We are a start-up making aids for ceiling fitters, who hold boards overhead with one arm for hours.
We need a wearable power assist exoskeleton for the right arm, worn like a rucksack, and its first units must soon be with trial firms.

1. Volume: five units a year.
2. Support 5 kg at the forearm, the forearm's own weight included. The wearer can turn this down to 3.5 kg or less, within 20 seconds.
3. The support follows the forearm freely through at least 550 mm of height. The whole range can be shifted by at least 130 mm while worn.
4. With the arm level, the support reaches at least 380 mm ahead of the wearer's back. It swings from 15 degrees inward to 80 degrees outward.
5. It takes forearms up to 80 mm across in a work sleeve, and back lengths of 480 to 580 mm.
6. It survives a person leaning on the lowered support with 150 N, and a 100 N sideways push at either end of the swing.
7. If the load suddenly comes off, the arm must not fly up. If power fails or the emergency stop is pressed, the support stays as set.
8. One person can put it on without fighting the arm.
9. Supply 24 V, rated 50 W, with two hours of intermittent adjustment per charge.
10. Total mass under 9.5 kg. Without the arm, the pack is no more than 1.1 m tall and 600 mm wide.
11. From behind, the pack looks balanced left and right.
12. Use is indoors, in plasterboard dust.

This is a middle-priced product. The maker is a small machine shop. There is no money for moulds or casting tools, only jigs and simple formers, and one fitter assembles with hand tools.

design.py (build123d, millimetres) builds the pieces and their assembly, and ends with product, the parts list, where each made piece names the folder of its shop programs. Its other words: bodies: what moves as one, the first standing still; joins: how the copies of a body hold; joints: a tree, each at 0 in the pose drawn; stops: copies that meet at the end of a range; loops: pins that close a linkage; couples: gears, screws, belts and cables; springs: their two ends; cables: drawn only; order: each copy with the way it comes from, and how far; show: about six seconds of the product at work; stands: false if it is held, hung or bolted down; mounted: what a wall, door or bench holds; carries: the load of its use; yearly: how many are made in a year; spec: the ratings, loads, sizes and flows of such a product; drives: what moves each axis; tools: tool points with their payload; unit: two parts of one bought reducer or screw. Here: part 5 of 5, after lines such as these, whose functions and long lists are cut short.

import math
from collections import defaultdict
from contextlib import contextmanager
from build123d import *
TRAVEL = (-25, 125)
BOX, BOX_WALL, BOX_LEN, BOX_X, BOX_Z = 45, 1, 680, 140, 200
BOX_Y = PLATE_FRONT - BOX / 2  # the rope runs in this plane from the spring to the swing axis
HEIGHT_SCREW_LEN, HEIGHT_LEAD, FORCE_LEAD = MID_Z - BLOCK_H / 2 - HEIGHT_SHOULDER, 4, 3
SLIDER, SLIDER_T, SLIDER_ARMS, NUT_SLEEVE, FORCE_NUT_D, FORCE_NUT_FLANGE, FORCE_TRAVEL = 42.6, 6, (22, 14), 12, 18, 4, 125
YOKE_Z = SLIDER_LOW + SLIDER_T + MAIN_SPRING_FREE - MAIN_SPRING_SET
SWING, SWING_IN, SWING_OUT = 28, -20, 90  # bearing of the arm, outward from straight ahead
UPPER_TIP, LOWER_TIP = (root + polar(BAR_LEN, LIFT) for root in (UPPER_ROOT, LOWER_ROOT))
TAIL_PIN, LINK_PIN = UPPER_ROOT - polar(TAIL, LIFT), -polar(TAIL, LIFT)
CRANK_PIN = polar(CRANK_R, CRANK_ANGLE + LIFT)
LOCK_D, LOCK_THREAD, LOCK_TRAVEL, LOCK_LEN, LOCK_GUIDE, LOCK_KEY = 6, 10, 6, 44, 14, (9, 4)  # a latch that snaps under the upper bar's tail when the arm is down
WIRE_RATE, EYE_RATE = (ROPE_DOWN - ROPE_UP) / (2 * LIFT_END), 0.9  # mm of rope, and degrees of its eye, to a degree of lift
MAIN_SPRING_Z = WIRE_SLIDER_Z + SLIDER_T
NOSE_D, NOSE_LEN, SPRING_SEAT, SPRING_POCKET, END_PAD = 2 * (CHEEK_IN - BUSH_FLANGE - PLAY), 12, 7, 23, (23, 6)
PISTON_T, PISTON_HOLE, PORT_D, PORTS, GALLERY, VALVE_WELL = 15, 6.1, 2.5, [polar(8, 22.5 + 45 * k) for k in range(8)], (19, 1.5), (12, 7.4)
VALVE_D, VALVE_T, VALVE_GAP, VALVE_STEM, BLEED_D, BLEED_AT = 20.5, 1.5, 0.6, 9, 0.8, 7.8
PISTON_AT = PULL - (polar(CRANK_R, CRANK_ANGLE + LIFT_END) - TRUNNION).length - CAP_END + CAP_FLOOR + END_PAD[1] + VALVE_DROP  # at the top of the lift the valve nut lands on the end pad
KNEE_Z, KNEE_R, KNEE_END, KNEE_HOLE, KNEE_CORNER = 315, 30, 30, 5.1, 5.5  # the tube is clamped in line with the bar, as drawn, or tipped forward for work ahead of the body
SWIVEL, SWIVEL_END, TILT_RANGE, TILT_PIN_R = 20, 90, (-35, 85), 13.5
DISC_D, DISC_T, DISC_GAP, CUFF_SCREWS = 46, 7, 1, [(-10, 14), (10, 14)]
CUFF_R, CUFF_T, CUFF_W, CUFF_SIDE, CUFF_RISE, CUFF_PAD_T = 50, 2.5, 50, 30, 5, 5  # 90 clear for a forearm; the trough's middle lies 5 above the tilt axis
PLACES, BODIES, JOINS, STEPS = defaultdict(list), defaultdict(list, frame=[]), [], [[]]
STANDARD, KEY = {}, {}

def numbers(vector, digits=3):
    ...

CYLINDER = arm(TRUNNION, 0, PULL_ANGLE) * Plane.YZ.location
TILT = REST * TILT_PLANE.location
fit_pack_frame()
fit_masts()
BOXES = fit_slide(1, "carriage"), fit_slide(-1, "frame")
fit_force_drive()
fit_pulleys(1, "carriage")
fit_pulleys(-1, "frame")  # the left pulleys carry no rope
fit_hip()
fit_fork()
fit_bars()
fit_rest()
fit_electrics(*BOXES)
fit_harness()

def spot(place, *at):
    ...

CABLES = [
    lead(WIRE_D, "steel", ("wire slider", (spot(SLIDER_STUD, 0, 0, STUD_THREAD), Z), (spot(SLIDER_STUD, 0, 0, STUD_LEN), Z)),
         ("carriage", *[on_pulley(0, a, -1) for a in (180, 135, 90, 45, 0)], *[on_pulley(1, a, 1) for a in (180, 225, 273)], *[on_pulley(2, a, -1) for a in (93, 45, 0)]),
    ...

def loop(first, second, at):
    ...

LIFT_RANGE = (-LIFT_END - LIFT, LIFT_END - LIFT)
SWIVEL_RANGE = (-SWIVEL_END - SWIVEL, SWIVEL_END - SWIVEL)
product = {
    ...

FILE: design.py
    "loops": [loop("lower bar", "upright", LOWER_TIP), loop("short link", "upper bar", TAIL_PIN), loop("pull rod", "lever", CRANK_PIN)],
    "couples": [
        {"follows": "height screw", "drive": "height", "ratio": -360 / HEIGHT_LEAD, "between": ["Height screw-1", "Height nut-1"], "unit": True},
        {"follows": "force screw", "drive": "force", "ratio": -360 / FORCE_LEAD, "between": ["Force screw-1", "Force nut-1"], "unit": True},
        {"follows": "wire", "drive": "lift", "ratio": -WIRE_RATE, "cable": True},  # a mean ratio; the rope also turns the four pulleys
        {"follows": "rope eye", "drive": "lift", "ratio": -EYE_RATE, "cable": True},
    ],
    "stops": [{"joint": name, "at": at, "between": pair} for name, at, pair in [
        ("height", TRAVEL[0], ["Nut block-1", "Lower buffer-1"]), ("height", TRAVEL[1], ["Slide bush-1", "Upper buffer-1"]),
        ("force", -FORCE_TRAVEL, ["Force nut-1", "Stop pad-1"]), ("force", 0, ["Force nut-1", "Home pad-1"]),
        ("lift", LIFT_RANGE[0], ["Tail fork-1", "Stop sleeve-1"]), ("lift", LIFT_RANGE[1], ["Valve nut-1", "End pad-1"]),
        ("valve", 0, ["Valve disc-1", "Valve nut-1"]), ("valve", VALVE_GAP, ["Valve disc-1", "Piston-1"]),
        *[("swing", SWING - end, ["Swing bracket-1", KEY[end]]) for end in (SWING_OUT, SWING_IN)],
        *[("knee", at, [KEY["knee"], "Upright bar-1"]) for at in (0, KNEE_END)],
        *[("lock", at, ["Lock pin-1", "Lock case-1"]) for at in (0, LOCK_TRAVEL)],
        *[("swivel", at, ["Rest angle-1", KEY["swivel"]]) for at in SWIVEL_RANGE],
        *[("tilt", at, [KEY["tilt"], "Rest angle-1"]) for at in TILT_RANGE]]],
    # Net of the arm's own weight, the two springs lift the cuff at the lower stop, level and at the upper stop with
    # 60, 59 and 57 N at the hardest setting, 47, 43 and 34 N midway, and 33, 26 and 11 N at the lightest. The rope pulls with 26 to 373 N.
    "springs": [
        {"copy": "Main spring-1", "from": ["wire slider", numbers((BOX_X, BOX_Y, MAIN_SPRING_Z))], "to": ["nut slider", [BOX_X, BOX_Y, YOKE_Z]]},
        {"copy": "Cylinder spring-1", "from": ["pull rod", numbers(spot(CYLINDER, 0, 0, PISTON_AT + PISTON_T))], "to": ["cylinder", numbers(spot(CYLINDER, 0, 0, -SPRING_SEAT))]},
        {"copy": "Valve spring-1", "from": ["valve", numbers(spot(CYLINDER, 0, 0, PISTON_AT - VALVE_GAP))], "to": ["pull rod", numbers(spot(CYLINDER, 0, 0, PISTON_AT + VALVE_WELL[1]))]},
    ],
    # The gearheads give 0.52 N m at 470 rpm and 0.67 N m at 160 rpm; both screws work at 35 per cent and hold without a brake.
    "drives": [
        {"joint": "height", "by": ["Height motor-1", "Height motor shaft-1"], "rated": 280, "peak": 560, "speed": 30},
        {"joint": "force", "by": ["Force motor-1", "Force motor shaft-1"], "rated": 490, "peak": 730, "speed": 8},
    ],
    "tools": [{"on": "Cuff-1", "at": numbers(spot(TILT, 0, CUFF_RISE - CUFF_R, -DISC_GAP - DISC_T - CUFF_T - CUFF_R)), "payload_kg": 5}],
    "cables": CABLES,
    "order": STEPS[0],
    "show": [
        {"move": {"lift": -45, "knee": KNEE_END, "tilt": 10}, "seconds": 1.2},
        {"move": {"force": -110, "lift": 30, "height": 100, "tilt": 70}, "seconds": 1.8},
        {"move": {"swing": 28, "swivel": -10}, "seconds": 0.9},
        {"move": {"swing": -30, "swivel": -45}, "seconds": 1.2},
        {"move": {"lift": 0, "height": 0, "force": 0, "swing": 0, "knee": 0, "swivel": 0, "tilt": 0}, "seconds": 1.4},
    ],
    "carries": [{"on": ["Cuff-1"], "newtons": 50}],
    "stands": False,
    "mounted": ["Pack upright-1", "Pack upright-2"],  # the wearer carries them by the harness
    "spec": {"grams": 7300, "volts": 24, "watts": 50, "run_hours": 2, "loads": [{"on": "Cuff-1", "newtons": 150, "way": [0, 0, -1]}]},
}
